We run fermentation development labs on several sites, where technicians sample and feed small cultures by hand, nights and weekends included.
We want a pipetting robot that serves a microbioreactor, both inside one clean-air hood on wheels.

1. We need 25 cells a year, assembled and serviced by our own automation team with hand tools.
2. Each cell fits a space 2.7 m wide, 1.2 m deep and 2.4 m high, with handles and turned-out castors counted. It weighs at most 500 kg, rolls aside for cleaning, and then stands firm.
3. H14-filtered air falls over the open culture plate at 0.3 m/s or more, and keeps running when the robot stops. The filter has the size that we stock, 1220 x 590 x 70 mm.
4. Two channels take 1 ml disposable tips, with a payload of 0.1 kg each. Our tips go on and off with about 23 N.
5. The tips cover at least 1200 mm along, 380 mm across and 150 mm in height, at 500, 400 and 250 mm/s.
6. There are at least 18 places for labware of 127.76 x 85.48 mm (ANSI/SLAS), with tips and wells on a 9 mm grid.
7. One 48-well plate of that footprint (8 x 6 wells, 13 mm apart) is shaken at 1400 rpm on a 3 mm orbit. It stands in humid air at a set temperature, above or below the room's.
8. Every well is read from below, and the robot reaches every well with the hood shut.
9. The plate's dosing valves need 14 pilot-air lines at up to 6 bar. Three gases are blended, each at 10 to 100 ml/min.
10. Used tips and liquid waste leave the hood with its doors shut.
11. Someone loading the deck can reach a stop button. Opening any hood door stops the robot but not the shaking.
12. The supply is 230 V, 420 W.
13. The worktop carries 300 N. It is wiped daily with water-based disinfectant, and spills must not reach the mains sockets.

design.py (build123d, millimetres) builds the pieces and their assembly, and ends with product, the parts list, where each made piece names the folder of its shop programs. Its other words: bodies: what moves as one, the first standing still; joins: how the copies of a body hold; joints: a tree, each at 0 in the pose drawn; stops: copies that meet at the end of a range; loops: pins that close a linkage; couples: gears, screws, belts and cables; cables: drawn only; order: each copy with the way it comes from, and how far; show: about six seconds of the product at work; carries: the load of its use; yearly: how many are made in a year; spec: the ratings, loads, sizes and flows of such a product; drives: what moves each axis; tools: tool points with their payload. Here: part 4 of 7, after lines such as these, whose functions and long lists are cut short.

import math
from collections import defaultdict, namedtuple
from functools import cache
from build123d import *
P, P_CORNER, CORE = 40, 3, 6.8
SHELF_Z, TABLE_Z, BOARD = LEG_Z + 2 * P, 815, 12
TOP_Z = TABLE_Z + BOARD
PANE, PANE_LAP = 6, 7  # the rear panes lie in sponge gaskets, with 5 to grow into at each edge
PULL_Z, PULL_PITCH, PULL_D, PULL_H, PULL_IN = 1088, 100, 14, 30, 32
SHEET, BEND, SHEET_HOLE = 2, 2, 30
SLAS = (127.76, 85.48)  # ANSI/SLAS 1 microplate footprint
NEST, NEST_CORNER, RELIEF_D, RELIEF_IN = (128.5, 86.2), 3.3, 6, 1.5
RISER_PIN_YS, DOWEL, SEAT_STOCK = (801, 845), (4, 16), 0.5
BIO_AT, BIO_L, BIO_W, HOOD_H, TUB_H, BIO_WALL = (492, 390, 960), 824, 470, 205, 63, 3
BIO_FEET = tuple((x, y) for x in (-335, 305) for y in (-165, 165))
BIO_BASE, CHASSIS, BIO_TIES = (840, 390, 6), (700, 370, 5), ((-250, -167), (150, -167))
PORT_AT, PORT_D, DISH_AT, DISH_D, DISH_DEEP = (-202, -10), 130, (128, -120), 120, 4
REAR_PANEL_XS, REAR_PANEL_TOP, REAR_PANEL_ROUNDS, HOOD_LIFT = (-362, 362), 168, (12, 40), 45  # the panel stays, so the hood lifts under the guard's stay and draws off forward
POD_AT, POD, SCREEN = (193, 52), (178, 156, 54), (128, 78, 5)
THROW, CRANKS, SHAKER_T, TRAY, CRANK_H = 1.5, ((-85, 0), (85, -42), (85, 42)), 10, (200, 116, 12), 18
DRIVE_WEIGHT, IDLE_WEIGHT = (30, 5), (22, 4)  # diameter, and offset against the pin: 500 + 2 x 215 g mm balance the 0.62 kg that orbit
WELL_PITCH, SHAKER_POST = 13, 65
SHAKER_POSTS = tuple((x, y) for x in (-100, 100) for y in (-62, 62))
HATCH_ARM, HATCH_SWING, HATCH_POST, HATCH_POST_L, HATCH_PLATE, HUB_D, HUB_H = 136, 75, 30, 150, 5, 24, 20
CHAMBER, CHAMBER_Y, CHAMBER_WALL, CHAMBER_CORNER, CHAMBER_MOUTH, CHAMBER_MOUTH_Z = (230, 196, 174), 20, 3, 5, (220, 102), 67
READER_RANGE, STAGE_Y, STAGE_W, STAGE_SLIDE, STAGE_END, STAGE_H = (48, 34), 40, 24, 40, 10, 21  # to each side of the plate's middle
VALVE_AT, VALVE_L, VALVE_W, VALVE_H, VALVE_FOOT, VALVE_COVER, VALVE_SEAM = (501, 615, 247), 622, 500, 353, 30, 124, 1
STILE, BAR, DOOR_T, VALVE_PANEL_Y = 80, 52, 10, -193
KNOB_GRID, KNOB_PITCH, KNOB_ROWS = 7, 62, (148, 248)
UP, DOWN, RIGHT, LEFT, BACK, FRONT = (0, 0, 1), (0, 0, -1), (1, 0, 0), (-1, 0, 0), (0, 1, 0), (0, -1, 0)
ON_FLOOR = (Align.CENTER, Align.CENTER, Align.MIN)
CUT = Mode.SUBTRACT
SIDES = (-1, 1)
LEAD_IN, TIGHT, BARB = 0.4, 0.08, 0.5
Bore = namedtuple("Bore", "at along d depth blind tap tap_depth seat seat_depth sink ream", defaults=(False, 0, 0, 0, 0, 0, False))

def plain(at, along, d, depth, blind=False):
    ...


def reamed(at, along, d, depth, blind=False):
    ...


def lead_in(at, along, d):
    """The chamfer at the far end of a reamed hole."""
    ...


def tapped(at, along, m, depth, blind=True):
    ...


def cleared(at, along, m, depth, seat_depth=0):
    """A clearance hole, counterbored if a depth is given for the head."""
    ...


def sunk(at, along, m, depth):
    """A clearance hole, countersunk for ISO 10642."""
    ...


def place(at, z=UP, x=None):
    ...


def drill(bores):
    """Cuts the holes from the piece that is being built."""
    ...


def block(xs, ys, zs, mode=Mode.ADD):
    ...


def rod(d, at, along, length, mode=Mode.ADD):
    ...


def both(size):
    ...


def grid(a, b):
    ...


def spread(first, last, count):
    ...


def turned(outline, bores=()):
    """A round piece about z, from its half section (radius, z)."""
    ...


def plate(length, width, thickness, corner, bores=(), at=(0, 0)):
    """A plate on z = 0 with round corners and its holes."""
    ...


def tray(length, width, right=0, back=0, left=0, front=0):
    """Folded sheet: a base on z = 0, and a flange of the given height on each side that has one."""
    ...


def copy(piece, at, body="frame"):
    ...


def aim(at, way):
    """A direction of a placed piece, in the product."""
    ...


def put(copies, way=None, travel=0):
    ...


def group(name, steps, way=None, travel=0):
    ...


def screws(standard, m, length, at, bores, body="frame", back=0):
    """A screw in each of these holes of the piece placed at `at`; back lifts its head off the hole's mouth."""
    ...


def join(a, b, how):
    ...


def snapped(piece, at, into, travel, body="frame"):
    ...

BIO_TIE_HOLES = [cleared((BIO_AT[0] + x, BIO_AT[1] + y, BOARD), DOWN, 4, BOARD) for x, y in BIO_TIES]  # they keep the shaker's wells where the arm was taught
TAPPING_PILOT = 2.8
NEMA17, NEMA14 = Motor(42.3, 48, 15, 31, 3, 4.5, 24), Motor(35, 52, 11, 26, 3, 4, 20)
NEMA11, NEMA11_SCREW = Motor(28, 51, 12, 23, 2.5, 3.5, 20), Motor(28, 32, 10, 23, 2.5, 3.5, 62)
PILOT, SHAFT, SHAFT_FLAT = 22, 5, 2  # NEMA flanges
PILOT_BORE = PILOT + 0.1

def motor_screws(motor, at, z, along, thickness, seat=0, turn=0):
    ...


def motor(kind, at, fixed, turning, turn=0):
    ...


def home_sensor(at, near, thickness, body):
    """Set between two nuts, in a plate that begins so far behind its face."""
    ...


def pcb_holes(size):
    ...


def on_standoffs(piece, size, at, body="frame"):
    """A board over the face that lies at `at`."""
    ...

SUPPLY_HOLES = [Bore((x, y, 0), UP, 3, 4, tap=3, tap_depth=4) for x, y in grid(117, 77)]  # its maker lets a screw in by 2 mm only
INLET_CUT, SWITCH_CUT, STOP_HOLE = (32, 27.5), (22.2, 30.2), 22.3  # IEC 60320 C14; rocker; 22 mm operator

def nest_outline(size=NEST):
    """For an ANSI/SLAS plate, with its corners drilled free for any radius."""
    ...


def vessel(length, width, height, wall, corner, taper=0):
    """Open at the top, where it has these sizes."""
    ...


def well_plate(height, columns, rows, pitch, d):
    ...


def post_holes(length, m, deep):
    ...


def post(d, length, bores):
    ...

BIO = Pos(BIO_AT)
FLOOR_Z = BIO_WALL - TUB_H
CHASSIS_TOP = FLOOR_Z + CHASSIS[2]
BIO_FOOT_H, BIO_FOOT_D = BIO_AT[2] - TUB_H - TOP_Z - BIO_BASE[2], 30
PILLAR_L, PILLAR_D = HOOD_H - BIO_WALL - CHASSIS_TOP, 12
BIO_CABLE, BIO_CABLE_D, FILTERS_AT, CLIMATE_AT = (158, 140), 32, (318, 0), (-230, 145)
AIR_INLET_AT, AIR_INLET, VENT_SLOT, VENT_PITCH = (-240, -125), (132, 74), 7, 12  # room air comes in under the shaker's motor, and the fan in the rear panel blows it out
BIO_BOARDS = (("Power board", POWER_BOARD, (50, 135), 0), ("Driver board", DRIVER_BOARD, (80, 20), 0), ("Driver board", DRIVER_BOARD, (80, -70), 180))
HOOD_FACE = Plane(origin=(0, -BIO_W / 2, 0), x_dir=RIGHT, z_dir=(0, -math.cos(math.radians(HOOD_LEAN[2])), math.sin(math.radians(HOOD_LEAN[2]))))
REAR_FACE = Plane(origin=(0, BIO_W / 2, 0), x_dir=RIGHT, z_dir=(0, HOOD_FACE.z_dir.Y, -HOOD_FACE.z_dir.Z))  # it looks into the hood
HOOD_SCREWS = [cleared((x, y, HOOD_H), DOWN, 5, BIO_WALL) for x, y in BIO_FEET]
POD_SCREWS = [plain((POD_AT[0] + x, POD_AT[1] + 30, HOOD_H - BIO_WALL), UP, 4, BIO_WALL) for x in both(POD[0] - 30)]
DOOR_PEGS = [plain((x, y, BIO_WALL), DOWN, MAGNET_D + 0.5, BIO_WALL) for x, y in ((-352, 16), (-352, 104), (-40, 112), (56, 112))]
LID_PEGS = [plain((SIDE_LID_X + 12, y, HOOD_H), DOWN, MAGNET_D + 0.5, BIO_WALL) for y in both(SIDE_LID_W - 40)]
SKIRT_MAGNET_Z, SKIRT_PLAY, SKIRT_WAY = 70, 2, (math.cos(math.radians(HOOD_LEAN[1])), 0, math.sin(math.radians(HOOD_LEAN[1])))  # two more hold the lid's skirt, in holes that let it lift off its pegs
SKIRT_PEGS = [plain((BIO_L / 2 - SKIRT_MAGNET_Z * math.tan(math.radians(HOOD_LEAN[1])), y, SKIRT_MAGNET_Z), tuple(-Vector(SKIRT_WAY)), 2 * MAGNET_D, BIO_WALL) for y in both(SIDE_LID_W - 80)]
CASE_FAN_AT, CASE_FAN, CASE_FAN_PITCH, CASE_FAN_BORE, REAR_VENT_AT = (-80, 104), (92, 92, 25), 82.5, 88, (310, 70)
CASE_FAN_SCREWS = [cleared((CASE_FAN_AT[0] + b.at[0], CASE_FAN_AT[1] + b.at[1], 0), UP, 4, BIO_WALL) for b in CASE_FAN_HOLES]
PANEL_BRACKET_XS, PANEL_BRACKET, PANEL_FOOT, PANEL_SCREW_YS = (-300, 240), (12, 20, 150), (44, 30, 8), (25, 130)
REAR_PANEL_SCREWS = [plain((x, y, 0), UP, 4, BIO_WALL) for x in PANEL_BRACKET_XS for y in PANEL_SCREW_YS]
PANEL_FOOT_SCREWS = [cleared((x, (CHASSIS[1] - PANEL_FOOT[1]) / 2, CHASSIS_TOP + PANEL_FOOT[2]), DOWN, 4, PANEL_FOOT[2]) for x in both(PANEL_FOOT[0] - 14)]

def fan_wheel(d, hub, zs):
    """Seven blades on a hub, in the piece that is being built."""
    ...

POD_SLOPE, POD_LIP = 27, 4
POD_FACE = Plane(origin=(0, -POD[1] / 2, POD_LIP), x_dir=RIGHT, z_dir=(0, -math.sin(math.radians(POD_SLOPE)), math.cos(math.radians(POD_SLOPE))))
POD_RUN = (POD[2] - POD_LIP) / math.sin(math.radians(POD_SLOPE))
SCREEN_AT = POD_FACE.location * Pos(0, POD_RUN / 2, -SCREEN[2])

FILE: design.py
@cache
def make_display_pod():
    length, width, high = POD
    ridge = POD_RUN * math.cos(math.radians(POD_SLOPE)) - width / 2
    with BuildPart() as pod:
        with BuildSketch(Plane.YZ) as side:
            Polygon((-width / 2, 0), (width / 2, 0), (width / 2 - 22, high - 12), (ridge, high), (-width / 2, POD_LIP), align=None)
            fillet(side.vertices().sort_by(Axis.Y)[-2:], 14)
        extrude(amount=length / 2, both=True)
        with BuildSketch():
            RectangleRounded(length, width, 12)
        extrude(amount=high, mode=Mode.INTERSECT)
        with BuildSketch(Plane.YZ):
            Polygon((-width / 2 + 22, 0), (width / 2 - 6, 0), (width / 2 - 26, high - 17), (ridge, high - 10), (-width / 2 + 22, POD_LIP + 1), align=None)
        extrude(amount=length / 2 - 22, both=True, mode=CUT)
        with Locations(SCREEN_AT):
            Box(SCREEN[0] + 0.6, SCREEN[1] + 0.6, 10, align=ON_FLOOR, mode=CUT)
            Box(SCREEN[0] - 16, SCREEN[1] - 16, 14, mode=CUT)
        drill([plain((b.at[0] - POD_AT[0], b.at[1] - POD_AT[1], 0), UP, TAPPING_PILOT, 15) for b in POD_SCREWS])
    return pod.part


@cache
def make_display():
    return plate(*SCREEN, 0.5)


BASE_X = -72
BASE_SCREWS = [sunk((x, y, 0), UP, 5, BIO_BASE[2]) for x, y in BIO_FEET]
BASE_HOLES = BASE_SCREWS + [tapped((x, y, 0), UP, 4, BIO_BASE[2], False) for x, y in BIO_TIES]
BIO_FOOT_HOLES, PILLAR_HOLES = post_holes(BIO_FOOT_H, 5, 13), post_holes(PILLAR_L, 5, 15)
BIO_FOOT_OUTLINE = [(0, 0), (BIO_FOOT_D / 2, 0), (BIO_FOOT_D / 2, 10), (9, 14), (9, BIO_FOOT_H - 14), (BIO_FOOT_D / 2, BIO_FOOT_H - 10), (BIO_FOOT_D / 2, BIO_FOOT_H), (0, BIO_FOOT_H)]
STAGE_REACH = [travel + STAGE_SLIDE / 2 + 0.5 for travel in READER_RANGE]  # to the end blocks
STAGE_HOLES, FILTER_HOLES = [tapped((side * (STAGE_REACH[0] + STAGE_END / 2), STAGE_Y, 0), UP, 4, 9) for side in SIDES], [tapped((0, y, 0), UP, 4, 9) for y in both(180)]
BOX_HOLES = [tapped((x, 0, 0), UP, 4, 9) for x in both(40)]
CHASSIS_SCREWS = [sunk((at[0] + x, at[1] + y, 0), UP, 4, CHASSIS[2]) for at, spots in ((PORT_AT, SHAKER_POSTS), *[(at, [b.at[:2] for b in holes]) for at, holes in (
    (PORT_AT, STAGE_HOLES), (FILTERS_AT, FILTER_HOLES), (CLIMATE_AT, BOX_HOLES))]) for x, y in spots]
CHASSIS_STUDS = [cleared((x, y, CHASSIS[2]), DOWN, 5, CHASSIS[2]) for x, y in BIO_FEET]
CHASSIS_HOLES = [*CHASSIS_SCREWS, *CHASSIS_STUDS, plain((*BIO_CABLE, CHASSIS[2]), DOWN, BIO_CABLE_D, CHASSIS[2]),
                 *[tapped((x + b.at[0], b.at[1], CHASSIS[2]), DOWN, 4, CHASSIS[2], False) for x in PANEL_BRACKET_XS for b in PANEL_FOOT_SCREWS],
                 *[tapped((x + b.at[0], y + b.at[1], CHASSIS[2]), DOWN, 3, CHASSIS[2], False) for _, size, (x, y), _ in BIO_BOARDS for b in pcb_holes(size)]]


@cache
def make_reactor_base():
    with BuildPart() as base:
        add(plate(*BIO_BASE, 25, BASE_HOLES, (BASE_X, 0)))
        with BuildSketch():
            with Locations((BASE_X, 0)):
                RectangleRounded(BIO_BASE[0] - 140, BIO_BASE[1] - 110, 25)
        extrude(amount=BIO_BASE[2], mode=CUT)
    return base.part


@cache
def make_reactor_foot():
    return turned(BIO_FOOT_OUTLINE, BIO_FOOT_HOLES)


@cache
def make_pillar():
    return post(PILLAR_D, PILLAR_L, PILLAR_HOLES)


@cache
def make_chassis():
    with BuildPart() as chassis:
        add(plate(*CHASSIS, 20, CHASSIS_HOLES, (-15, 0)))
        with BuildSketch():
            with Locations(AIR_INLET_AT):
                with GridLocations(VENT_PITCH + 1, 1, 10, 1):
                    SlotOverall(AIR_INLET[1] - 4, VENT_SLOT, rotation=90)
        extrude(amount=CHASSIS[2], mode=CUT)
    return chassis.part


# The reader's stage: two like axes, one across the other. All three parts are drawn about the plate's middle, on the chassis.
STAGE_FLOOR, STAGE_SCREW, STAGE_MOTOR, STAGE_PLAY = 6, (4, 13), (40, 20), 0.1
STAGE_AXES = (Pos(0, STAGE_Y, 0), Pos(0, 0, STAGE_H) * Rot(0, 0, 90))
READER_SCREWS = [cleared((0, y, 4), DOWN, 3, 4) for y in both(STAGE_SLIDE - 10)]
SLIDE_TAPS = [tapped((*b.at[:2], 2 * STAGE_H), DOWN, 3, 4.5, False) for b in READER_SCREWS]


def stage_bed(k):
    """Along x: a bed with its guide, end blocks, lead screw and motor."""
    reach = STAGE_REACH[k]
    with BuildPart() as bed:
        block(both(2 * (reach + STAGE_END)), both(STAGE_W), (0, STAGE_H - 1))
        block(both(2 * reach), both(STAGE_W), (STAGE_FLOOR, STAGE_H), CUT)
        block(both(2 * reach), both(9), (0, STAGE_FLOOR + 3))
        rod(STAGE_SCREW[0], (-reach, 0, STAGE_SCREW[1]), RIGHT, 2 * reach)
        block((reach + STAGE_END, reach + STAGE_END + STAGE_MOTOR[0]), both(STAGE_MOTOR[1]), [STAGE_SCREW[1] + z for z in both(STAGE_MOTOR[1])])
    return bed.part.moved(STAGE_AXES[k])


def stage_runner(k):
    with BuildPart() as runner:
        block(both(STAGE_SLIDE), both(STAGE_W), (STAGE_FLOOR + STAGE_PLAY, STAGE_H))
        block(both(STAGE_SLIDE), both(9 + STAGE_PLAY), (0, STAGE_FLOOR + 3 + STAGE_PLAY), CUT)
        rod(STAGE_SCREW[0] + STAGE_PLAY, (-STAGE_SLIDE / 2, 0, STAGE_SCREW[1]), RIGHT, STAGE_SLIDE, CUT)
    return runner.part.moved(STAGE_AXES[k])


@cache
def make_stage_base():
    with BuildPart() as base:
        add(stage_bed(0))
        drill(STAGE_HOLES)
    return base.part


@cache
def make_stage_saddle():
    with BuildPart() as middle:
        add([stage_runner(0), stage_bed(1)])
    return middle.part


@cache
def make_stage_slide():
    with BuildPart() as slide:
        add(stage_runner(1))
        drill(SLIDE_TAPS)
    return slide.part


@cache
def make_reader():
    """Its lens looks up through the pane at one well's floor, 28 away."""
    with BuildPart() as head:
        add(plate(20, STAGE_SLIDE, 4, 3, READER_SCREWS))
        add(turned([(0, 0), (8, 0), (8, 18), (3, 20), (3, 31), (0, 31)]))
    return head.part


CLIMATE_BOX = (90, 60, 36)


@cache
def make_climate_controller():
    return plate(*CLIMATE_BOX, 3, BOX_HOLES)


@cache
def make_filter_bank():
    with BuildPart() as bank:
        block(both(70), both(210), (0, 150))
        with Locations((12, 0, 150)):
            with GridLocations(1, 33, 1, 6):
                Box(46, 28, 70, align=ON_FLOOR)
        drill(FILTER_HOLES)
    return bank.part


SHAKER = BIO * Pos(*PORT_AT, CHASSIS_TOP + SHAKER_POST)
SHAKER_SIZE, SHAKER_MIDDLE, OPTIC_WINDOW, OPTIC_CORNER, BEARING = (296, 204), (12, CHAMBER_Y), (110, 76), 6, (16, 5)
CRANK_Z, CRANK_STEP, CRANK_GAP, TRAY_NEST = SHAKER_T + 2, 7.5, 0.3, 7
TRAY_Z = CRANK_Z + CRANK_H + CRANK_GAP
SHAKER_SCREWS = [cleared((x, y, SHAKER_T), DOWN, 4, SHAKER_T) for x, y in SHAKER_POSTS]
SHAKER_MOTOR_SCREWS = motor_screws(NEMA17, CRANKS[0], SHAKER_T, DOWN, SHAKER_T, 4)
HATCH_POST_SCREWS = [cleared((HATCH_ARM, side * HATCH_POST, 0), UP, 4, SHAKER_T) for side in SIDES]
CHAMBER_EAR = (12, 14, 8)
CHAMBER_SCREWS = [cleared((x, CHAMBER_Y + y, CHAMBER_EAR[2]), DOWN, 4, CHAMBER_EAR[2]) for x, y in grid(CHAMBER[0] + 18, 152)]
WATER_PAN, WATER_PAN_Y, PAN_SEAT, PAN_SEAT_DEEP = (150, 48, 37), 87, (151, 49), 2


def bearing_seat(at, z, along, thickness):
    return Bore((*at, z), along, 12, thickness, seat=BEARING[0] - 0.01, seat_depth=BEARING[1], sink=BEARING[0] + 2 * LEAD_IN, ream=True)


SHAKER_HOLES = [*SHAKER_SCREWS, *SHAKER_MOTOR_SCREWS, *HATCH_POST_SCREWS, reamed((*CRANKS[0], SHAKER_T), DOWN, PILOT_BORE, SHAKER_T), lead_in((*CRANKS[0], 0), UP, PILOT_BORE),
                *[bearing_seat(at, SHAKER_T, DOWN, SHAKER_T) for at in CRANKS[1:]], *[tapped((*b.at[:2], SHAKER_T), DOWN, 4, SHAKER_T, False) for b in CHAMBER_SCREWS]]
# The culture plate is let down 3 clear of the port block's seals. A thumb screw in line with the ports then presses it on them and on the nest's rear wall.
# 0.2 N m on it gives 200 N, against 40 N of the seals and 59 N of air at 6 bar; at 1400 rpm a full plate pulls with 4.5 N.
TRAY_POCKET, POCKET_LEAD_IN, PORT_BLOCK = (NEST[0], 89), 1.5, (80, 14, 10)
TRAY_POCKET_Y, CLAMP_Z = (NEST[1] - TRAY_POCKET[1]) / 2, TRAY[2] + PORT_BLOCK[2] / 2
CLAMP_POST, THUMB_SCREW, THUMB_HEAD, THRUST_PAD, PAD_THREAD = (44, 24, 8), 20, (20, 4), (9, 12), 5.5
CLAMP_SCREWS, CLAMP_THREAD = [cleared((x, TRAY[2] / 2, CLAMP_POST[2]), DOWN, 4, CLAMP_POST[2]) for x in both(CLAMP_POST[0] - 12)], tapped((0, CLAMP_Z, CLAMP_POST[2]), DOWN, 5, CLAMP_POST[2], False)
PAD_SQUEEZE = 0.04
CLAMP_TRAVEL = TRAY[1] / 2 + NEST[1] / 2 - SLAS[1] - THRUST_PAD[1] + PAD_SQUEEZE
PAD_HOLES = [Bore((0, 0, 0), DOWN, 5, PAD_THREAD + 1.5, tap=5, tap_depth=PAD_THREAD + 1.5)]
PORT_BLOCK_Y, PORT_BLOCK_SCREWS = (NEST[1] + PORT_BLOCK[1]) / 2, [cleared((x, 0, PORT_BLOCK[2]), DOWN, 3, PORT_BLOCK[2]) for x in both(PORT_BLOCK[0] - 10)]
TRAY_HOLES = [*[bearing_seat(at, 0, UP, TRAY[2]) for at in CRANKS], *[tapped((b.at[0], -TRAY[1] / 2, b.at[1]), BACK, 4, 7.5) for b in CLAMP_SCREWS],
              *[tapped((b.at[0], PORT_BLOCK_Y, TRAY[2]), DOWN, 3, 7.5) for b in PORT_BLOCK_SCREWS]]
CRANK_SET = tapped((DRIVE_WEIGHT[0] / 2 - DRIVE_WEIGHT[1], 0, 6), LEFT, 3, DRIVE_WEIGHT[0] / 2 - DRIVE_WEIGHT[1] - 1.5, False)
CRANK_BORE = reamed((0, 0, 0), UP, SHAFT, 13, True)


@cache
def optic_window():
    with BuildSketch() as window:
        RectangleRounded(*OPTIC_WINDOW, OPTIC_CORNER)
    return window.sketch


@cache
def make_shaker_plate():
    with BuildPart() as piece:
        add(plate(*SHAKER_SIZE, SHAKER_T, 8, SHAKER_HOLES, SHAKER_MIDDLE))
        extrude(optic_window(), amount=SHAKER_T, mode=CUT)
        add(plate(*PAN_SEAT, PAN_SEAT_DEEP, OPTIC_CORNER, at=(0, WATER_PAN_Y)).moved(Pos(0, 0, SHAKER_T - PAN_SEAT_DEEP)), mode=CUT)
    return piece.part


@cache
def make_shaker_tray():
    with BuildPart() as piece:
        add(plate(*TRAY, 8, TRAY_HOLES))
        extrude(optic_window(), amount=TRAY[2], mode=CUT)
        mouth = Plane(origin=(0, TRAY_POCKET_Y, TRAY[2]))
        with BuildSketch(mouth):
            add(nest_outline(TRAY_POCKET))
        extrude(amount=-TRAY_NEST, mode=CUT)
        with BuildSketch(mouth):
            RectangleRounded(*(size + 2 * POCKET_LEAD_IN for size in TRAY_POCKET), NEST_CORNER + POCKET_LEAD_IN)
        extrude(amount=-POCKET_LEAD_IN - 0.5, taper=45, mode=CUT)
    return piece.part


def crank(d, off):
    """Its body is the counterweight."""
    with BuildPart() as piece:
        rod(d, (-off, 0, 0), UP, CRANK_H)
        rod(CRANK_STEP, (THROW, 0, CRANK_H), UP, CRANK_GAP)
        rod(SHAFT, (THROW, 0, CRANK_H + CRANK_GAP), UP, BEARING[1])
    return piece.part


@cache
def make_drive_crank():
    with BuildPart() as piece:
        add(crank(*DRIVE_WEIGHT))
        drill([CRANK_BORE, CRANK_SET])
    return piece.part


@cache
def make_idle_crank():
    with BuildPart() as piece:
        add(crank(*IDLE_WEIGHT))
        rod(CRANK_STEP, (0, 0, 0), DOWN, 2)
        rod(SHAFT, (0, 0, -2), DOWN, BEARING[1])
    return piece.part


@cache
def make_clamp_post():
    return plate(*CLAMP_POST, 3, [*CLAMP_SCREWS, CLAMP_THREAD], (0, CLAMP_POST[1] / 2))


@cache
def make_thumb_screw():
    r, high = THUMB_HEAD[0] / 2, THUMB_HEAD[1]
    with BuildPart() as screw:
        add(turned([(0, high), (r - 0.5, high), (r, high - 0.5), (r, 0.5), (r - 0.5, 0), (2.5, 0), (2.5, 0.5 - THUMB_SCREW), (2, -THUMB_SCREW), (0, -THUMB_SCREW)]))
        with PolarLocations(r, 36):
            Box(0.7, 0.7, high, rotation=(0, 0, 45), align=ON_FLOOR, mode=CUT)
    return screw.part


@cache
def make_thrust_pad():
    r, length = THRUST_PAD[0] / 2, THRUST_PAD[1]
    return turned([(0, 0), (r, 0), (r, 0.5 - length), (r - 0.5, -length), (0, -length)], PAD_HOLES)


@cache
def make_culture_plate():
    # The valves and channels in its floor, which the pilot air works, are left undrawn
    return well_plate(36, 8, 6, WELL_PITCH, 11.5)


@cache
def make_port_block():
    return plate(*PORT_BLOCK, 2, PORT_BLOCK_SCREWS)


# The incubation chamber, 7.3 l: it stands on a seal on the shaker plate, whose window a pane closes. The gas comes in by a sterile filter, over a pan of water, and leaves under the shutter.
# A Peltier unit in the rear wall heats or cools it. The shaker's motor and the walls bring in 12 W at most; its fan sweeps the water, and what condenses on its fins drips back.
CHAMBER_AT, OPTIC_PANE = SHAKER * Pos(0, 0, SHAKER_T), (OPTIC_WINDOW[0] + 14, OPTIC_WINDOW[1] + 14, 2)
CHAMBER_FRONT, CHAMBER_BACK = (CHAMBER_Y + y for y in both(CHAMBER[1]))
SEAL_W, SEAL_FREE, SEAL_GAP = 8, 6, 4  # a hollow sponge section, squeezed by a third with 30 N a metre
FOOT_SEAL, CHAMBER_FOOT = (CHAMBER[0] - CHAMBER_WALL, CHAMBER[1] - CHAMBER_WALL, 5), 2
PELTIER_Z, PELTIER_FLANGE, PELTIER_WARM, PELTIER_COLD, PELTIER_FAN = 128, (120, 80, 3), (100, 80, 38), (80, 60, 34), 25
PELTIER_SCREWS = [plain((x, y, PELTIER_FLANGE[2]), DOWN, 4, PELTIER_FLANGE[2]) for x, y in grid(110, 56)]
PROBE_AT, PROBE_D, GAS_AT, PILOT_LINE_AT, PILOT_LINE_D = (-92, 120), 12, (72, 60), (88, 105), 8
INDEX_HOLE, INDEX_X = cleared((-CHAMBER[0] / 2, 0, CRANK_Z - SHAKER_T + CRANK_H / 2), RIGHT, 5, CHAMBER_WALL), CRANKS[0][0] - DRIVE_WEIGHT[1] - DRIVE_WEIGHT[0] / 2 - 0.8
# Its door drops forward and lies flat. A hand then has 45 at each side of the culture plate, and 57 over it. The door has its hinge on x, and its inside on z = 0.
CHAMBER_DOOR, DOOR_RIM, HINGE_Z, KNUCKLE, HINGE_LUG, DOOR_REST = (240, 138, 3), (4, 7), 6, (10, 14), (6, 34, 30), 8
CHAMBER_DOOR_AT, HINGE_Y, LUG_X = CHAMBER_AT * place((0, CHAMBER_FRONT - SEAL_GAP, HINGE_Z), FRONT, RIGHT), CHAMBER_FRONT - SEAL_GAP - DOOR_RIM[1], CHAMBER_DOOR[0] / 2 + 0.5
CATCH_MAGNET, CATCH_ATS = (12, 4), [(x, CHAMBER_DOOR[1] - 8) for x in both(150)]
KNOB_SCREW, DOOR_KNOB_HOLES = cleared((0, CHAMBER_DOOR[1] - 38, 0), UP, 4, CHAMBER_DOOR[2]), [tapped((0, 0, 0), UP, 4, 8)]


def seal_outline(length, width, corner):
    """A closed frame, from the sizes of its middle line."""
    with BuildSketch() as outline:
        RectangleRounded(length + SEAL_W, width + SEAL_W, corner + SEAL_W / 2)
        RectangleRounded(length - SEAL_W, width - SEAL_W, corner - SEAL_W / 2, mode=CUT)
    return outline.sketch


@cache
def make_chamber():
    length, width, high = CHAMBER
    thick, reach, root = HINGE_LUG
    pads = [(b.at[0], CHAMBER_BACK, PELTIER_Z + b.at[1]) for b in PELTIER_SCREWS]
    with BuildPart() as chamber:
        add(plate(length, width, high - SEAL_GAP, CHAMBER_CORNER, at=(0, CHAMBER_Y)).moved(Pos(0, 0, SEAL_GAP)))
        block(both(2 * (LUG_X + thick)), (CHAMBER_FRONT, CHAMBER_FRONT + CHAMBER_WALL), (SEAL_GAP, HINGE_Z + CHAMBER_DOOR[1]))
        block(both(2 * (LUG_X + thick)), (CHAMBER_FRONT, CHAMBER_FRONT + 10), (SEAL_FREE + 1, root))
        for b in CHAMBER_SCREWS:
            add(plate(*CHAMBER_EAR, 1, at=b.at[:2]))
            block((0, b.at[0]), [b.at[1] + y for y in both(CHAMBER_EAR[1] - 2)], (SEAL_GAP, CHAMBER_EAR[2]))
        add(plate(length - 2 * CHAMBER_WALL, width - 2 * CHAMBER_WALL, high - CHAMBER_WALL, CHAMBER_CORNER - CHAMBER_WALL, at=(0, CHAMBER_Y)), mode=CUT)
        with BuildSketch(Plane.XY.offset(SEAL_GAP)):
            with Locations((0, CHAMBER_Y)):
                add(seal_outline(*FOOT_SEAL))
        extrude(amount=CHAMBER_FOOT)
        block(both(2 * THUMB_HEAD[0]), (CHAMBER_FRONT + CHAMBER_WALL, CHAMBER_FRONT + SEAL_W), (SEAL_GAP, SEAL_GAP + CHAMBER_FOOT), CUT)  # to pass the thumb screw
        with BuildSketch(Plane.XZ):
            with Locations((0, CHAMBER_MOUTH_Z)):
                RectangleRounded(*CHAMBER_MOUTH, 8)
        extrude(amount=width, mode=CUT)
        block(both(PELTIER_COLD[0] + 1), (0, CHAMBER_BACK), [PELTIER_Z + z for z in both(PELTIER_COLD[1] + 1)], CUT)
        for at in pads:
            rod(9, at, FRONT, 17)
        for side in SIDES:
            with BuildSketch(Plane.YZ.offset(side * LUG_X)):
                Polygon((CHAMBER_FRONT - reach, 0), (CHAMBER_FRONT, 0), (CHAMBER_FRONT, root), (CHAMBER_FRONT - reach, 2 * HINGE_Z), align=None)
            extrude(amount=side * thick)
            block((side * (LUG_X - DOOR_REST), side * LUG_X), (CHAMBER_FRONT - reach, CHAMBER_FRONT - reach + DOOR_REST), (0, HINGE_Z))
        drill([*CHAMBER_SCREWS, INDEX_HOLE, plain((0, 0, high), DOWN, PORT_D, CHAMBER_WALL), plain((length / 2, *GAS_AT), LEFT, PROBE_D, CHAMBER_WALL),
               *[plain(at, FRONT, TAPPING_PILOT, 15) for at in pads], *[plain((side * LUG_X, HINGE_Y, HINGE_Z), (side, 0, 0), DOWEL[0] + 0.3, thick) for side in SIDES],
               *[plain((x, CHAMBER_FRONT, HINGE_Z + z), BACK, CATCH_MAGNET[0] + 0.3, 1) for x, z in CATCH_ATS],
               *[plain((x, CHAMBER_BACK, z), FRONT, d, CHAMBER_WALL) for (x, z), d in ((PROBE_AT, PROBE_D), (PILOT_LINE_AT, PILOT_LINE_D + 0.2))]])
    return chamber.part


@cache
def make_chamber_door():
    length, high, wall = CHAMBER_DOOR
    with BuildPart() as leaf:
        add(plate(length, high, DOOR_RIM[1], 2, at=(0, high / 2)))
        add(plate(length - 2 * DOOR_RIM[0], high - 2 * DOOR_RIM[0], DOOR_RIM[1], 2, at=(0, high / 2)).moved(Pos(0, 0, wall)), mode=CUT)
        for side in SIDES:
            rod(KNUCKLE[0], (side * length / 2, 0, DOOR_RIM[1]), (-side, 0, 0), KNUCKLE[1])
        drill([KNOB_SCREW, *[plain((side * length / 2, 0, DOOR_RIM[1]), (-side, 0, 0), DOWEL[0] + 0.1, DOWEL[1] - HINGE_LUG[0] - 0.5) for side in SIDES]])
    return leaf.part


def sponge_seal(length, width, corner):
    with BuildPart() as seal:
        extrude(seal_outline(length, width, corner), amount=SEAL_FREE)
    return seal.part


@cache
def make_foot_seal():
    return sponge_seal(*FOOT_SEAL)


@cache
def make_door_seal():
    return sponge_seal(CHAMBER_MOUTH[0] + SEAL_W + 2, CHAMBER_MOUTH[1] + SEAL_W + 2, 12)


@cache
def make_door_knob():
    return turned([(0, 0), (5, 0), (5, 8), (10, 12), (10, 16), (8, 18), (0, 18)], DOOR_KNOB_HOLES)


@cache
def make_door_switch():
    return plate(24, 12, 6, 1)


@cache
def make_optic_pane():
    return plate(*OPTIC_PANE, 3)


@cache
def make_peltier_unit():
    """Its flange lies on z = 0, with the chamber's side below. Each side has a finned sink, and a fan that blows into it."""
    # Its rotors are drawn in one with the sinks
    with BuildPart() as unit:
        add(plate(*PELTIER_FLANGE, 2, PELTIER_SCREWS))
        for (length, width, high), way in ((PELTIER_WARM, 1), (PELTIER_COLD, -1)):
            block(both(length), both(width), (0, way * high))
            for y in spread(6 - width / 2, width / 2 - 6, width // 10):
                block(both(length), (y - 3, y + 3), (way * 14, way * high), CUT)
            block(both(width), both(width), (way * high, way * (high + PELTIER_FAN)))
            rod(width - 4, (0, 0, way * high), (0, 0, way), PELTIER_FAN, CUT)
            fan_wheel(width - 4, width * 0.4, sorted((way * high, way * (high + PELTIER_FAN - 1))))
    return unit.part


@cache
def make_water_pan():
    """It lifts out through the door, to be filled or autoclaved."""
    return vessel(*WATER_PAN, 0.8, 8)


@cache
def make_gas_filter():
    r = PROBE_D / 2 - 0.1
    return turned([(2, -11), (4, -11), (r, -9), (r + BARB, -CHAMBER_WALL), (r, -CHAMBER_WALL), (r, 0), (8, 0), (8, 4), (5, 4), (5, 10), (15, 12), (15, 17), (2.5, 19), (2.5, 30), (2, 30)])


@cache
def make_climate_probe():
    r = PROBE_D / 2 - 0.1
    return turned([(0, -20), (4, -20), (4, -11), (r, -9), (r + BARB, -CHAMBER_WALL), (r, -CHAMBER_WALL), (r, 0), (8, 0), (8, 4), (5, 4), (5, 18), (0, 18)])


HATCH = SHAKER * Pos(HATCH_ARM, 0, SHAKER_T + HATCH_POST_L)
HATCH_PLATE_SIZE, HATCH_PLATE_MIDDLE, HUB_Z = (36, 2 * HATCH_POST + 30), (0, 7), HATCH_PLATE + 2
HATCH_SENSOR, HATCH_SENSOR_GAP = tuple(Vector(-45, 0).rotate(Axis.Z, -HATCH_SWING))[:2], 0.5  # under the open shutter's arm
HATCH_MOTOR_SCREWS = motor_screws(NEMA11, (0, 0), HATCH_PLATE, DOWN, HATCH_PLATE)
HATCH_PLATE_SCREWS = [cleared((0, side * HATCH_POST, HATCH_PLATE), DOWN, 4, HATCH_PLATE) for side in SIDES]
HATCH_PLATE_HOLES = [*HATCH_MOTOR_SCREWS, *HATCH_PLATE_SCREWS, reamed((0, 0, HATCH_PLATE), DOWN, PILOT_BORE, HATCH_PLATE), lead_in((0, 0, 0), UP, PILOT_BORE),
                     cleared((*HATCH_SENSOR, HATCH_PLATE), DOWN, 5, HATCH_PLATE)]
SHUTTER_SCREWS = [cleared((0, y, SHEET), DOWN, 3, SHEET) for y in both(15)]
HUB_BORE, HUB_SET = reamed((0, 0, 0), UP, SHAFT, HUB_H), tapped((HUB_D / 2, 0, 6), LEFT, 3, HUB_D / 2 - 1.5, False)
HUB_HOLES = [HUB_SET, *[tapped((*b.at[:2], HUB_H), DOWN, 3, 7.5) for b in SHUTTER_SCREWS]]


# The shutter never leaves the flat deck on the chamber's roof, so it meets no edge and shuts by its own weight on a lap of 7. Its hub is set while it lies there, and its neck gives to what is left.
# On its PTFE coat its 0.9 N drag with 0.013 N m, and with 0.04 if that wears through.
SHUTTER_D, SHUTTER_NECK, DECK_T = PORT_D + 14, 16, HATCH_POST_L + HUB_Z + HUB_H - CHAMBER[2]
DECK_PORT, DECK_KEY_HOLE = Bore((0, 0, DECK_T), DOWN, PORT_D, DECK_T, sink=PORT_D + 1), plain((*CHAMBER_SCREWS[3].at[:2], DECK_T), DOWN, 9, DECK_T)


@cache
def make_hatch_deck():
    with BuildPart() as deck:
        with BuildSketch():
            SlotArc(Edge.make_circle(HATCH_ARM, Plane(origin=(HATCH_ARM, 0, 0)), 180 - HATCH_SWING, 180), SHUTTER_D + 4)
        extrude(amount=DECK_T)
        drill([DECK_PORT, DECK_KEY_HOLE])
    return deck.part


@cache
def make_hatch_plate():
    return plate(*HATCH_PLATE_SIZE, HATCH_PLATE, 5, HATCH_PLATE_HOLES, HATCH_PLATE_MIDDLE)


@cache
def make_hatch_hub():
    return post(HUB_D, HUB_H, [HUB_BORE, *HUB_HOLES])


@cache
def make_shutter():
    with BuildPart() as shutter:
        with BuildSketch():
            with Locations((-HATCH_ARM / 2, 0)):
                Rectangle(HATCH_ARM, SHUTTER_NECK)
            Circle(HUB_D / 2 + 3)
            with Locations((-HATCH_ARM, 0)):
                Circle(SHUTTER_D / 2)
        extrude(amount=SHEET)
        drill(SHUTTER_SCREWS)
    return shutter.part


def bearing(at, seat, seat_body, shaft, shaft_body, way):
    inner, outer = copy("Bearing inner ring", at, shaft_body), copy("Bearing outer ring", at, seat_body)
    join(outer, seat, "press")  # both rings with retaining compound
    join(inner, shaft, "press")
    return put([inner, outer], way, 12)


def shaker():
    base, flange = copy("Shaker plate", SHAKER), SHAKER * Pos(*CRANKS[0], 0)
    pane = copy("Optic pane", CHAMBER_AT)
    join(pane, base, "glue")
    steps = put(base) + put(pane, UP, 10) + put(motor("Axis", flange, "frame", "shaker"), DOWN, 30) + screws("ISO4762", 3, 10, SHAKER, SHAKER_MOTOR_SCREWS)
    bodies, places = ("shaker", "idler 1", "idler 2"), [SHAKER * Pos(*at, CRANK_Z) for at in CRANKS]
    cranks = [copy("Idle crank" if k else "Drive crank", at, body) for k, (at, body) in enumerate(zip(places, bodies))]
    for at, shaft, body in zip(CRANKS[1:], cranks[1:], bodies[1:]):
        steps += bearing(SHAKER * Pos(*at, SHAKER_T - BEARING[1]), base, "frame", shaft, body, UP)
    steps += put(cranks[1:], UP, 20)
    tray_at = SHAKER * Pos(THROW, 0, TRAY_Z)
    carrier = copy("Shaker tray", tray_at, "tray")
    moving = put(carrier)
    for at, shaft, body in zip(CRANKS, cranks, bodies):
        moving += bearing(tray_at * Pos(*at, 0), carrier, "tray", shaft, body, DOWN)
    moving += put(cranks[0], DOWN, 10)  # pressed in against an anvil on the inner ring; it then slides onto the motor's shaft, which takes no press force
    post_at = tray_at * place((0, -TRAY[1] / 2, 0), FRONT, RIGHT)
    pad_at = post_at * Pos(0, CLAMP_Z, -CLAMP_TRAVEL)
    clamp = put(copy("Clamp post", post_at, "tray")) + put(copy("Thumb screw", pad_at * Pos(0, 0, THUMB_SCREW - PAD_THREAD), "plate clamp"), FRONT, THUMB_SCREW + 5)
    clamp += put(copy("Thrust pad", pad_at, "plate clamp"), BACK, 10)  # with thread locker
    moving += group("plate clamp", clamp, FRONT, 20) + screws("ISO7380", 4, 14, post_at, CLAMP_SCREWS, "tray")
    ports = tray_at * Pos(0, PORT_BLOCK_Y, TRAY[2])
    moving += put(copy("Port block", ports, "tray"), UP, 10) + screws("ISO7380", 3, 16, ports, PORT_BLOCK_SCREWS, "tray")
    steps += group("shaker tray", moving, UP, 20) + screws("ISO4026", 3, 4, places[0], [CRANK_SET], "shaker", back=SHAFT_FLAT + 4 - CRANK_SET.at[0])
    hub = HATCH * Pos(0, 0, HUB_Z) * Rot(0, 0, -HATCH_SWING)
    hatch = put(copy("Hatch plate", HATCH)) + put([copy("Small motor", HATCH * Rot(0, 0, 90)), copy("Small rotor", HATCH * Rot(0, 0, -HATCH_SWING), "hatch")], DOWN, 25)
    hatch += screws("ISO4762", 2.5, 8, HATCH, HATCH_MOTOR_SCREWS)
    hatch += home_sensor(HATCH * place((*HATCH_SENSOR, HUB_Z + HUB_H - HATCH_SENSOR_GAP), DOWN, RIGHT), HUB_Z + HUB_H - HATCH_SENSOR_GAP - HATCH_PLATE, HATCH_PLATE, "frame")
    steps += put([copy("Hatch standoff", SHAKER * Pos(*b.at[:2], SHAKER_T)) for b in HATCH_POST_SCREWS], UP, 15) + screws("ISO4762", 4, 16, SHAKER, HATCH_POST_SCREWS)
    steps += group("hatch drive", hatch, UP, 70) + screws("ISO7380", 4, 12, HATCH, HATCH_PLATE_SCREWS)
    steps = group("shaker", steps, UP, 80) + screws("ISO4762", 4, 16, SHAKER, SHAKER_SCREWS) + chamber()
    steps += put(copy("Hatch hub", hub, "hatch"), UP, 20) + screws("ISO4026", 3, 4, hub, [HUB_SET], "hatch", back=SHAFT_FLAT + 4 - HUB_D / 2)
    return steps + put(copy("Shutter", hub * Pos(0, 0, HUB_H), "hatch"), UP, 10) + screws("ISO7380", 3, 8, hub * Pos(0, 0, HUB_H), SHUTTER_SCREWS, "hatch")


def on_magnets(cover, at, rows, shell, body="frame"):
    """rows: the holes in each wall, and how far under their middles the magnets stand."""
    plates, pegs = [], put(cover)
    for bores, low in rows:
        seats = [at * place(b.at, b.along, Vector(b.along).cross(Vector(BACK)) if low else None) for b in bores]
        magnets, discs = [copy("Magnet", seat * Pos(low, 0, 0), body) for seat in seats], [copy("Steel disc", seat * Pos(0, 0, BIO_WALL)) for seat in seats]
        for magnet, disc in zip(magnets, discs):
            join(magnet, cover, "glue")
            join(disc, shell, "glue")
            if body == "frame":
                join(magnet, disc, "magnet")
        plates, pegs = plates + put(discs, aim(seats[0], UP), 10), pegs + put(magnets, aim(seats[0], UP), 10)
    return plates, pegs


def glued(piece, at, on, way, body="frame"):
    name = copy(piece, at, body)
    join(name, on, "glue")
    return put(name, way, 12)


def chamber():
    length, _, high = CHAMBER
    shell, face, peltier = copy("Chamber", CHAMBER_AT), CHAMBER_DOOR_AT * Pos(0, 0, -SEAL_GAP), CHAMBER_AT * place((0, CHAMBER_BACK, PELTIER_Z), BACK, RIGHT)
    steps = put(shell) + glued("Hatch deck", CHAMBER_AT * Pos(0, 0, high), shell, UP) + put(copy("Peltier unit", peltier), BACK, 70) + screws("TAPPING", 3.5, 16, peltier, PELTIER_SCREWS)
    steps += snapped("Climate probe", CHAMBER_AT * place((PROBE_AT[0], CHAMBER_BACK, PROBE_AT[1]), BACK), shell, 25) + snapped("Gas filter", CHAMBER_AT * place((length / 2, *GAS_AT), RIGHT), shell, 20)
    steps += home_sensor(CHAMBER_AT * place((INDEX_X, *INDEX_HOLE.at[1:]), LEFT, BACK), INDEX_X + length / 2 - CHAMBER_WALL, CHAMBER_WALL, "frame")
    steps += glued("Door seal", face * Pos(0, CHAMBER_MOUTH_Z - HINGE_Z, 0), shell, FRONT) + glued("Door switch", face * Pos(0, CHAMBER_DOOR[1] + 7, 0), shell, FRONT)
    steps += [step for at in CATCH_ATS for step in glued("Catch magnet", face * Pos(*at, -1), shell, FRONT)]
    steps = glued("Foot seal", CHAMBER_AT * Pos(0, CHAMBER_Y, 0), "Shaker plate-1", UP) + group("chamber", steps, UP, high + 20)
    return steps + [step | {"travel": high + 20} for step in screws("ISO7380", 4, 16, CHAMBER_AT, CHAMBER_SCREWS)]


def loading():
    """The water and the culture plate go in through the open doors, over the clamp."""
    pan, wells = copy("Water pan", CHAMBER_AT * Pos(0, WATER_PAN_Y, -PAN_SEAT_DEEP)), copy("Culture plate", SHAKER * Pos(THROW, (NEST[1] - SLAS[1]) / 2, TRAY_Z + TRAY[2] - TRAY_NEST), "tray")
    join(pan, "Shaker plate-1", "rests")
    join(wells, "Shaker tray-1", "rests")
    steps = [{"put": [pan], "path": [[0, 0, 52], [0, -220, 0]]}, {"put": [wells], "path": [[0, 0, 26], [0, -170, 0]]}]
    door = copy("Chamber door", CHAMBER_DOOR_AT, "chamber door")
    leaf = put(door) + put(copy("Door knob", CHAMBER_DOOR_AT * Pos(*KNOB_SCREW.at[:2], CHAMBER_DOOR[2]), "chamber door"), FRONT, 10) + screws("ISO7380", 4, 8, CHAMBER_DOOR_AT, [KNOB_SCREW], "chamber door")
    leaf += [step for at in CATCH_ATS for step in glued("Steel disc", CHAMBER_DOOR_AT * Pos(*at, -1), door, BACK, "chamber door")]
    leaf += glued("Magnet", CHAMBER_DOOR_AT * Pos(0, CHAMBER_DOOR[1] - 4, -BIO_WALL), door, BACK, "chamber door")
    steps += [{"group": "chamber door", "steps": leaf}, {"put": ["@chamber door"], "path": [[0, -6, 0], [0, 0, CHAMBER[2] + 10]]}]
    for side in SIDES:
        pin = copy("Dowel", CHAMBER_AT * place((side * (LUG_X + HINGE_LUG[0]), HINGE_Y, HINGE_Z), (-side, 0, 0)), "chamber door")
        join(pin, door, "glue")
        steps += put(pin, (side, 0, 0), DOWEL[1] + 5)
    return steps


def vent_panel():
    at, brackets = BIO * REAR_FACE.location, [BIO * Pos(x, 0, 0) for x in PANEL_BRACKET_XS]
    steps = put([copy("Panel bracket", seat) for seat in brackets], UP, 20) + [step for seat in brackets for step in screws("ISO7380", 4, 12, seat, PANEL_FOOT_SCREWS)]
    panel = put(copy("Rear panel", at)) + put(copy("Case fan", at * Pos(*CASE_FAN_AT, BIO_WALL)), aim(at, UP), 15) + screws("ISO7380", 4, 10, at, CASE_FAN_SCREWS)
    return steps + group("rear panel", panel, aim(at, DOWN), 40) + screws("TAPPING", 3.5, 16, at, REAR_PANEL_SCREWS)

def reactor_covers():
    """The hood goes on, and comes off, where the reactor stands: after its door, four screws and the display's plug."""
    shell, pod_at, door_at, out = copy("Reactor hood", BIO), BIO * Pos(*POD_AT, HOOD_H), BIO * HOOD_FACE.location * Pos(0, 0, -BIO_WALL), tuple(HOOD_FACE.z_dir)
    pod, door, frame_at, inward = copy("Display pod", pod_at), copy("Reactor door", door_at, "reactor door"), door_at * Pos(0, 0, -BIO_WALL), tuple(-HOOD_FACE.z_dir)
    cover = put(shell) + glued("Door frame", frame_at, shell, inward)
    door_discs, leaf = on_magnets(door, frame_at, [(DOOR_PEGS, 0)], "Door frame-1", "reactor door")
    lid_discs, lid = on_magnets(copy("Filter lid", BIO), BIO, [(LID_PEGS, 0), (SKIRT_PEGS, SKIRT_PLAY)], shell)
    leaf += glued("Grip", door_at, door, inward, "reactor door") + glued("Blue window", BIO, door, out, "reactor door")
    cover += door_discs + put(pod, UP, 15) + screws("TAPPING", 3.5, 16, BIO, POD_SCREWS) + glued("Display", pod_at * SCREEN_AT, pod, tuple(POD_FACE.z_dir)) + lid_discs
    cover += [{"group": "filter lid", "steps": lid}, {"put": ["@filter lid"], "path": [[0, 0, BIO_WALL + 0.5], [160, 0, 0]]}]
    steps = [{"group": "reactor hood", "steps": cover}, {"put": ["@reactor hood"], "path": [[0, 0, HOOD_LIFT], [0, -750, 0]]}]
    return steps + screws("ISO7380", 5, 16, BIO, HOOD_SCREWS) + group("reactor door", leaf, out, 160)


def reactor():
    base_at, chassis, floor = Pos(*BIO_AT[:2], TOP_Z), BIO * Pos(0, 0, FLOOR_Z), BIO * Pos(0, 0, CHASSIS_TOP)
    base = copy("Reactor base", base_at)
    steps = put(base) + put([copy("Reactor foot", base_at * Pos(x, y, BIO_BASE[2])) for x, y in BIO_FEET], UP, 15) + screws("ISO10642", 5, 16, base_at, BASE_SCREWS)
    steps += put(copy("Reactor tub", BIO * Rot(180, 0, 0)), UP, 15)
    stage, head = floor * Pos(*PORT_AT, 0), floor * Pos(*PORT_AT, 2 * STAGE_H)
    inside = put(copy("Chassis", chassis)) + put([*[copy("Shaker standoff", stage * Pos(x, y, 0)) for x, y in SHAKER_POSTS], *[copy(piece, floor * Pos(*at, 0)) for piece, at in (
        ("Filter bank", FILTERS_AT), ("Climate controller", CLIMATE_AT))]], UP, 15)
    inside += put([copy("Stage base", stage), copy("Stage saddle", stage, "stage saddle"), copy("Stage slide", stage, "reader")], UP, 70) + screws("ISO10642", 4, 12, chassis, CHASSIS_SCREWS)
    inside += put(copy("Reader", head, "reader"), UP, 10) + screws("ISO7380", 3, 8, head, READER_SCREWS, "reader")
    inside += [step for piece, size, at, turn in BIO_BOARDS for step in on_standoffs(piece, size, floor * Pos(*at, 0) * Rot(0, 0, turn))] + shaker() + loading() + vent_panel()
    steps += group("chassis", inside, UP, 70) + screws("ROD", 5, 30, chassis, CHASSIS_STUDS, back=11) + put([copy("Pillar", floor * Pos(x, y, 0)) for x, y in BIO_FEET], UP, 20)
    ties = screws("ISO4762", 4, 16, Pos(0, 0, TABLE_Z), [b._replace(at=(*b.at[:2], 0), along=UP) for b in BIO_TIE_HOLES])
    return group("microbioreactor", steps, FRONT, 750) + [step | {"travel": 3 * P} for step in ties] + reactor_covers()


# ---------------------------------------------------------------- valve unit

VALVE = Pos(VALVE_AT)
INSIDE_L, CASE_FLANGE, FLANGE_FROM = VALVE_L - 2 * SHEET - 0.6, 24, -165
PIVOT, DOOR_L, DOOR_HIGH = (-298, -243), 614, VALVE_H - 2 * SHEET - 2
VALVE_FOOT_H = VALVE_AT[2] - SHELF_Z - BOARD
VALVE_FOOT_SCREWS = [cleared((x, y, SHEET), DOWN, 4, SHEET) for x, y in grid(540, 400)]
VALVE_FOOT_HOLES, MANIFOLD_HOLES = [tapped((0, 0, VALVE_FOOT_H), DOWN, 4, 8)], [tapped((x, y, 0), UP, 4, 8) for x, y in grid(300, 60)]
VALVE_SUPPLY_AT, MANIFOLD_AT, VALVE_INLET, VALVE_OUTLET = (110, 160), (-60, 0), (240, 60), (150, 290)
VALVE_EARTH, VALVE_HOOD_EARTH = cleared((285, 130, 0), UP, 4, SHEET), cleared((VALVE_L / 2, -60, VALVE_H - 70), LEFT, 4, SHEET)
VALVE_SUPPLY_SCREWS = [cleared((VALVE_SUPPLY_AT[0] + b.at[0], VALVE_SUPPLY_AT[1] + b.at[1], 0), UP, 3, SHEET) for b in SUPPLY_HOLES]
MANIFOLD_SCREWS = [cleared((MANIFOLD_AT[0] + b.at[0], MANIFOLD_AT[1] + b.at[1], 0), UP, 4, SHEET) for b in MANIFOLD_HOLES]
MIXER_AT, MIXER, MIXER_PITCH, MIXER_HOLES = (-170, 150), (110, 100, 25), 30, [tapped((x, y, 0), UP, 4, 8) for x, y in grid(80, 70)]
MIXER_SCREWS = [cleared((MIXER_AT[0] + b.at[0], MIXER_AT[1] + b.at[1], 0), UP, 4, SHEET) for b in MIXER_HOLES]
COVER_SCREWS, COVER_EARTH = [(y, 14) for y in (150, 225)], VALVE_HOOD_EARTH._replace(at=(VALVE_L / 2, -200, VALVE_H - 70))
CASE_SCREWS = [(y, 14) for y in (-120, 100)] + [(VALVE_PANEL_Y + 14, z) for z in (60, VALVE_H - 60)]
CASE_SCREW_HOLES, COVER_SCREW_HOLES = ([plain((side * VALVE_L / 2, -y, VALVE_H - z), (-side, 0, 0), 4, SHEET) for side in SIDES for y, z in spots] for spots in (CASE_SCREWS, COVER_SCREWS))
PORTS, PORT_THREAD = ((-130, 305), (-130, 250), (-130, 197), (-130, 140), (-130, 90)), 20
COUPLINGS, COUPLING_D, SLIM_D, COUPLING_L = ("Blue coupling", "Red coupling", "Green coupling", "Black coupling"), 40, 24, 56
REGULATORS = [((k - (KNOB_GRID - 1) / 2) * KNOB_PITCH, z) for z in KNOB_ROWS for k in range(KNOB_GRID)]
GAUGE_AT, GAUGE_D, HANDLE_X, CATCH_POST = (175, 100), 40, 24, 35
VALVE_PANEL = VALVE * place((0, VALVE_PANEL_Y, VALVE_H / 2), BACK, LEFT)


def on_panel(x, z):
    return (-x, z - VALVE_H / 2, 0)


# A pot magnet on a post meets the head of the handle's lower screw, and keeps the door shut.
CATCH_HOLE = cleared(on_panel((DOOR_L - STILE) / 2 + HANDLE_X, (VALVE_H - PULL_PITCH) / 2), UP, 4, SHEET)
PANEL_EARTH = cleared(on_panel(285, 60), UP, 4, SHEET)


@cache
def make_valve_base():
    with BuildPart() as base:
        add(tray(INSIDE_L, VALVE_W, CASE_FLANGE, VALVE_H - SHEET - 0.5, CASE_FLANGE))
        for side in SIDES:
            block((side * (INSIDE_L / 2 - SHEET - BEND), side * VALVE_L), (-VALVE_W, FLANGE_FROM), (0, CASE_FLANGE), CUT)
        with Locations((VALVE_INLET[0], VALVE_W / 2, VALVE_INLET[1])):
            Box(INLET_CUT[0], 2 * SHEET, INLET_CUT[1], mode=CUT)
        with Locations(place((-100, VALVE_W / 2, 200), BACK, RIGHT)):
            with GridLocations(14, 1, 12, 1):
                Box(6, 90, 2 * SHEET, mode=CUT)
        drill([*VALVE_FOOT_SCREWS, *VALVE_SUPPLY_SCREWS, *MANIFOLD_SCREWS, *MIXER_SCREWS, VALVE_EARTH, plain((*PIVOT, 0), UP, 5.2, SHEET), plain((VALVE_OUTLET[0], VALVE_W / 2, VALVE_OUTLET[1]), FRONT, SHEET_HOLE, SHEET),
               *[plain((side * INSIDE_L / 2, y, z), (-side, 0, 0), TAPPING_PILOT, SHEET) for side in SIDES for y, z in CASE_SCREWS[:2] + COVER_SCREWS]])
    return base.part


@cache
def make_valve_hood():
    """As folded, with its sides up."""
    with BuildPart() as hood:
        add(tray(VALVE_L, VALVE_W - VALVE_COVER - VALVE_SEAM, right=VALVE_H, left=VALVE_H).moved(Pos(0, (VALVE_COVER + VALVE_SEAM) / 2, 0)))
        drill([*CASE_SCREW_HOLES, VALVE_HOOD_EARTH, plain((PIVOT[0], -PIVOT[1], 0), UP, 5.2, SHEET), *[plain((-VALVE_L / 2, -y, VALVE_H - z), RIGHT, PORT_THREAD + 0.4, SHEET) for y, z in PORTS]])
    return hood.part


@cache
def make_valve_cover():
    """Behind the hood, over the supply and the gas mixer."""
    with BuildPart() as cover:
        add(tray(VALVE_L, VALVE_COVER, right=VALVE_H, left=VALVE_H).moved(Pos(0, (VALVE_COVER - VALVE_W) / 2, 0)))
        drill([*COVER_SCREW_HOLES, COVER_EARTH])
    return cover.part


@cache
def make_valve_panel():
    with BuildPart() as panel:
        add(tray(INSIDE_L, VALVE_H - 2 * SHEET - 6, right=CASE_FLANGE, left=CASE_FLANGE))
        drill([*[plain(on_panel(x, z), UP, 12.2, SHEET) for x, z in REGULATORS], plain(on_panel(*GAUGE_AT), UP, GAUGE_D, SHEET), CATCH_HOLE, PANEL_EARTH,
               *[plain((side * INSIDE_L / 2, z - VALVE_H / 2, y - VALVE_PANEL_Y), (-side, 0, 0), TAPPING_PILOT, SHEET) for side in SIDES for y, z in CASE_SCREWS[2:]]])
    return panel.part


# The door's pieces have its width on x and its height on y, and their backs on z = 0.
DOOR_AT = VALVE * place((0, PIVOT[1] + DOOR_T / 2, VALVE_H / 2), FRONT, RIGHT)
STILE_X, BAR_Y, BAR_L = (DOOR_L - STILE) / 2, (DOOR_HIGH - BAR) / 2, DOOR_L - 2 * STILE
PIN_L, PIN_OUT = 16, 4
STILE_TAPS = [tapped((0, y, 0), UP, 4, 6.5)._replace(depth=7.6) for y in both(260)]
BAR_TAPS = [b._replace(at=(x, 0, 0)) for b, x in zip(STILE_TAPS, both(340))]
HANDLE_SCREWS = [cleared((HANDLE_X, y, 0), UP, 5, DOOR_T) for y in both(PULL_PITCH)]
HINGE_STILE_HOLES = STILE_TAPS + [reamed((PIVOT[0] + STILE_X, side * DOOR_HIGH / 2, DOOR_T / 2), (0, -side, 0), 5, PIN_L - PIN_OUT + 1, True) for side in SIDES]
HANDLE_STILE_HOLES = STILE_TAPS + HANDLE_SCREWS
VALVE_PANE_HOLES = [cleared((side * STILE_X, b.at[1], 0), UP, 4, PANE) for side in SIDES for b in STILE_TAPS] + [cleared((b.at[0], side * BAR_Y, 0), UP, 4, PANE) for side in SIDES for b in BAR_TAPS]


def flat_bar(length, width, bores):
    with BuildPart() as bar:
        Box(length, width, DOOR_T, align=ON_FLOOR)
        drill(bores)
    return bar.part


@cache
def make_hinge_stile():
    return flat_bar(STILE, DOOR_HIGH, HINGE_STILE_HOLES)


@cache
def make_handle_stile():
    return flat_bar(STILE, DOOR_HIGH, HANDLE_STILE_HOLES)


@cache
def make_door_bar():
    return flat_bar(BAR_L, BAR, BAR_TAPS)


@cache
def make_valve_pane():
    return plate(2 * STILE_X + 24, DOOR_HIGH - 10, PANE, 3, VALVE_PANE_HOLES)


@cache
def make_valve_foot():
    return turned([(0, 0), (VALVE_FOOT / 2 - 3, 0), (VALVE_FOOT / 2, VALVE_FOOT_H), (0, VALVE_FOOT_H)], VALVE_FOOT_HOLES)


@cache
def make_manifold():
    with BuildPart() as island:
        block(both(320), both(80), (0, 30))
        with Locations((0, 0, 30)):
            with GridLocations(20, 1, 14, 1):
                Box(16, 70, 45, align=ON_FLOOR)
        drill(MANIFOLD_HOLES)
    return island.part


@cache
def make_gas_mixer():
    """Three mass flow controllers, shut when off, on one block: their inlets on -x, the common outlet on +x."""
    with BuildPart() as mixer:
        Box(*MIXER, align=ON_FLOOR)
        with Locations((0, 0, MIXER[2])):
            with GridLocations(1, MIXER_PITCH, 1, 3):
                Box(90, 25, 90, align=ON_FLOOR)
        drill(MIXER_HOLES)
    return mixer.part


@cache
def make_regulator():
    return turned([(0, -12), (6, -12), (6, SHEET), (14, SHEET), (14, 45), (0, 45)])


@cache
def make_regulator_knob():
    return turned([(6, 0), (12, 0), (12, -4), (10, -4), (9, -22), (0, -22), (0, -13), (6, -13)])


@cache
def make_gauge():
    r = GAUGE_D / 2 - 0.1
    return turned([(0, -25), (r, -25), (r, -8), (r + BARB, -SHEET), (r, -SHEET), (r, 0), (r + 3, 0), (r + 2, 4), (r - 1, 4), (r - 1, 2), (0, 2)])


@cache
def make_coupling(d):
    r, collar = d / 2, min(d / 2 + 1, 17)
    return turned([(4, -14), (PORT_THREAD / 2, -14), (PORT_THREAD / 2, 0), (collar, 0), (collar, 10), (r, 12), (r, COUPLING_L - 12), (r / 2, COUPLING_L), (4, COUPLING_L)])


@cache
def make_data_gland():
    with BuildPart() as gland:
        add(turned([(3, -14), (PORT_THREAD / 2, -14), (PORT_THREAD / 2, 0), (11, 0), (11, 28), (9, 32), (6, 32), (4.5, COUPLING_L), (3, COUPLING_L)]))
        with BuildSketch():
            RegularPolygon(SLIM_D / 2, 6, major_radius=False)
            Circle(PORT_THREAD / 2, mode=CUT)
        extrude(amount=5)
    return gland.part


@cache
def make_pot_magnet():
    return turned([(0, -6), (2, -6), (2, 0), (5, 0), (5, 5), (0, 5)])


def valve_door():
    pane, stiles = DOOR_AT * Pos(0, 0, -PANE), [DOOR_AT * Pos(side * STILE_X, 0, 0) for side in SIDES]
    hinge = copy("Hinge stile", stiles[0], "valve door")
    steps = put(copy("Valve pane", pane, "valve door")) + put([hinge, copy("Handle stile", stiles[1], "valve door")], FRONT, 15)
    steps += put([copy("Door bar", DOOR_AT * Pos(0, side * BAR_Y, 0), "valve door") for side in SIDES], FRONT, 15) + screws("ISO7380", 4, 10, pane, VALVE_PANE_HOLES, "valve door")
    steps += put(copy("Case handle", stiles[1] * Pos(HANDLE_X, 0, DOOR_T), "valve door"), FRONT, 15) + screws("ISO4762", 5, 20, stiles[1], HANDLE_SCREWS, "valve door")
    for side in SIDES:
        pin = copy("Pivot pin", VALVE * place((*PIVOT, VALVE_H / 2 + side * (DOOR_HIGH / 2 + PIN_OUT)), (0, 0, -side)), "valve door")
        steps += put(pin, (0, 0, side), 20)
        join(pin, hinge, "press")
    return steps + put(copy("Thrust washer", VALVE * Pos(*PIVOT, SHEET), "valve door"), DOWN, 10)
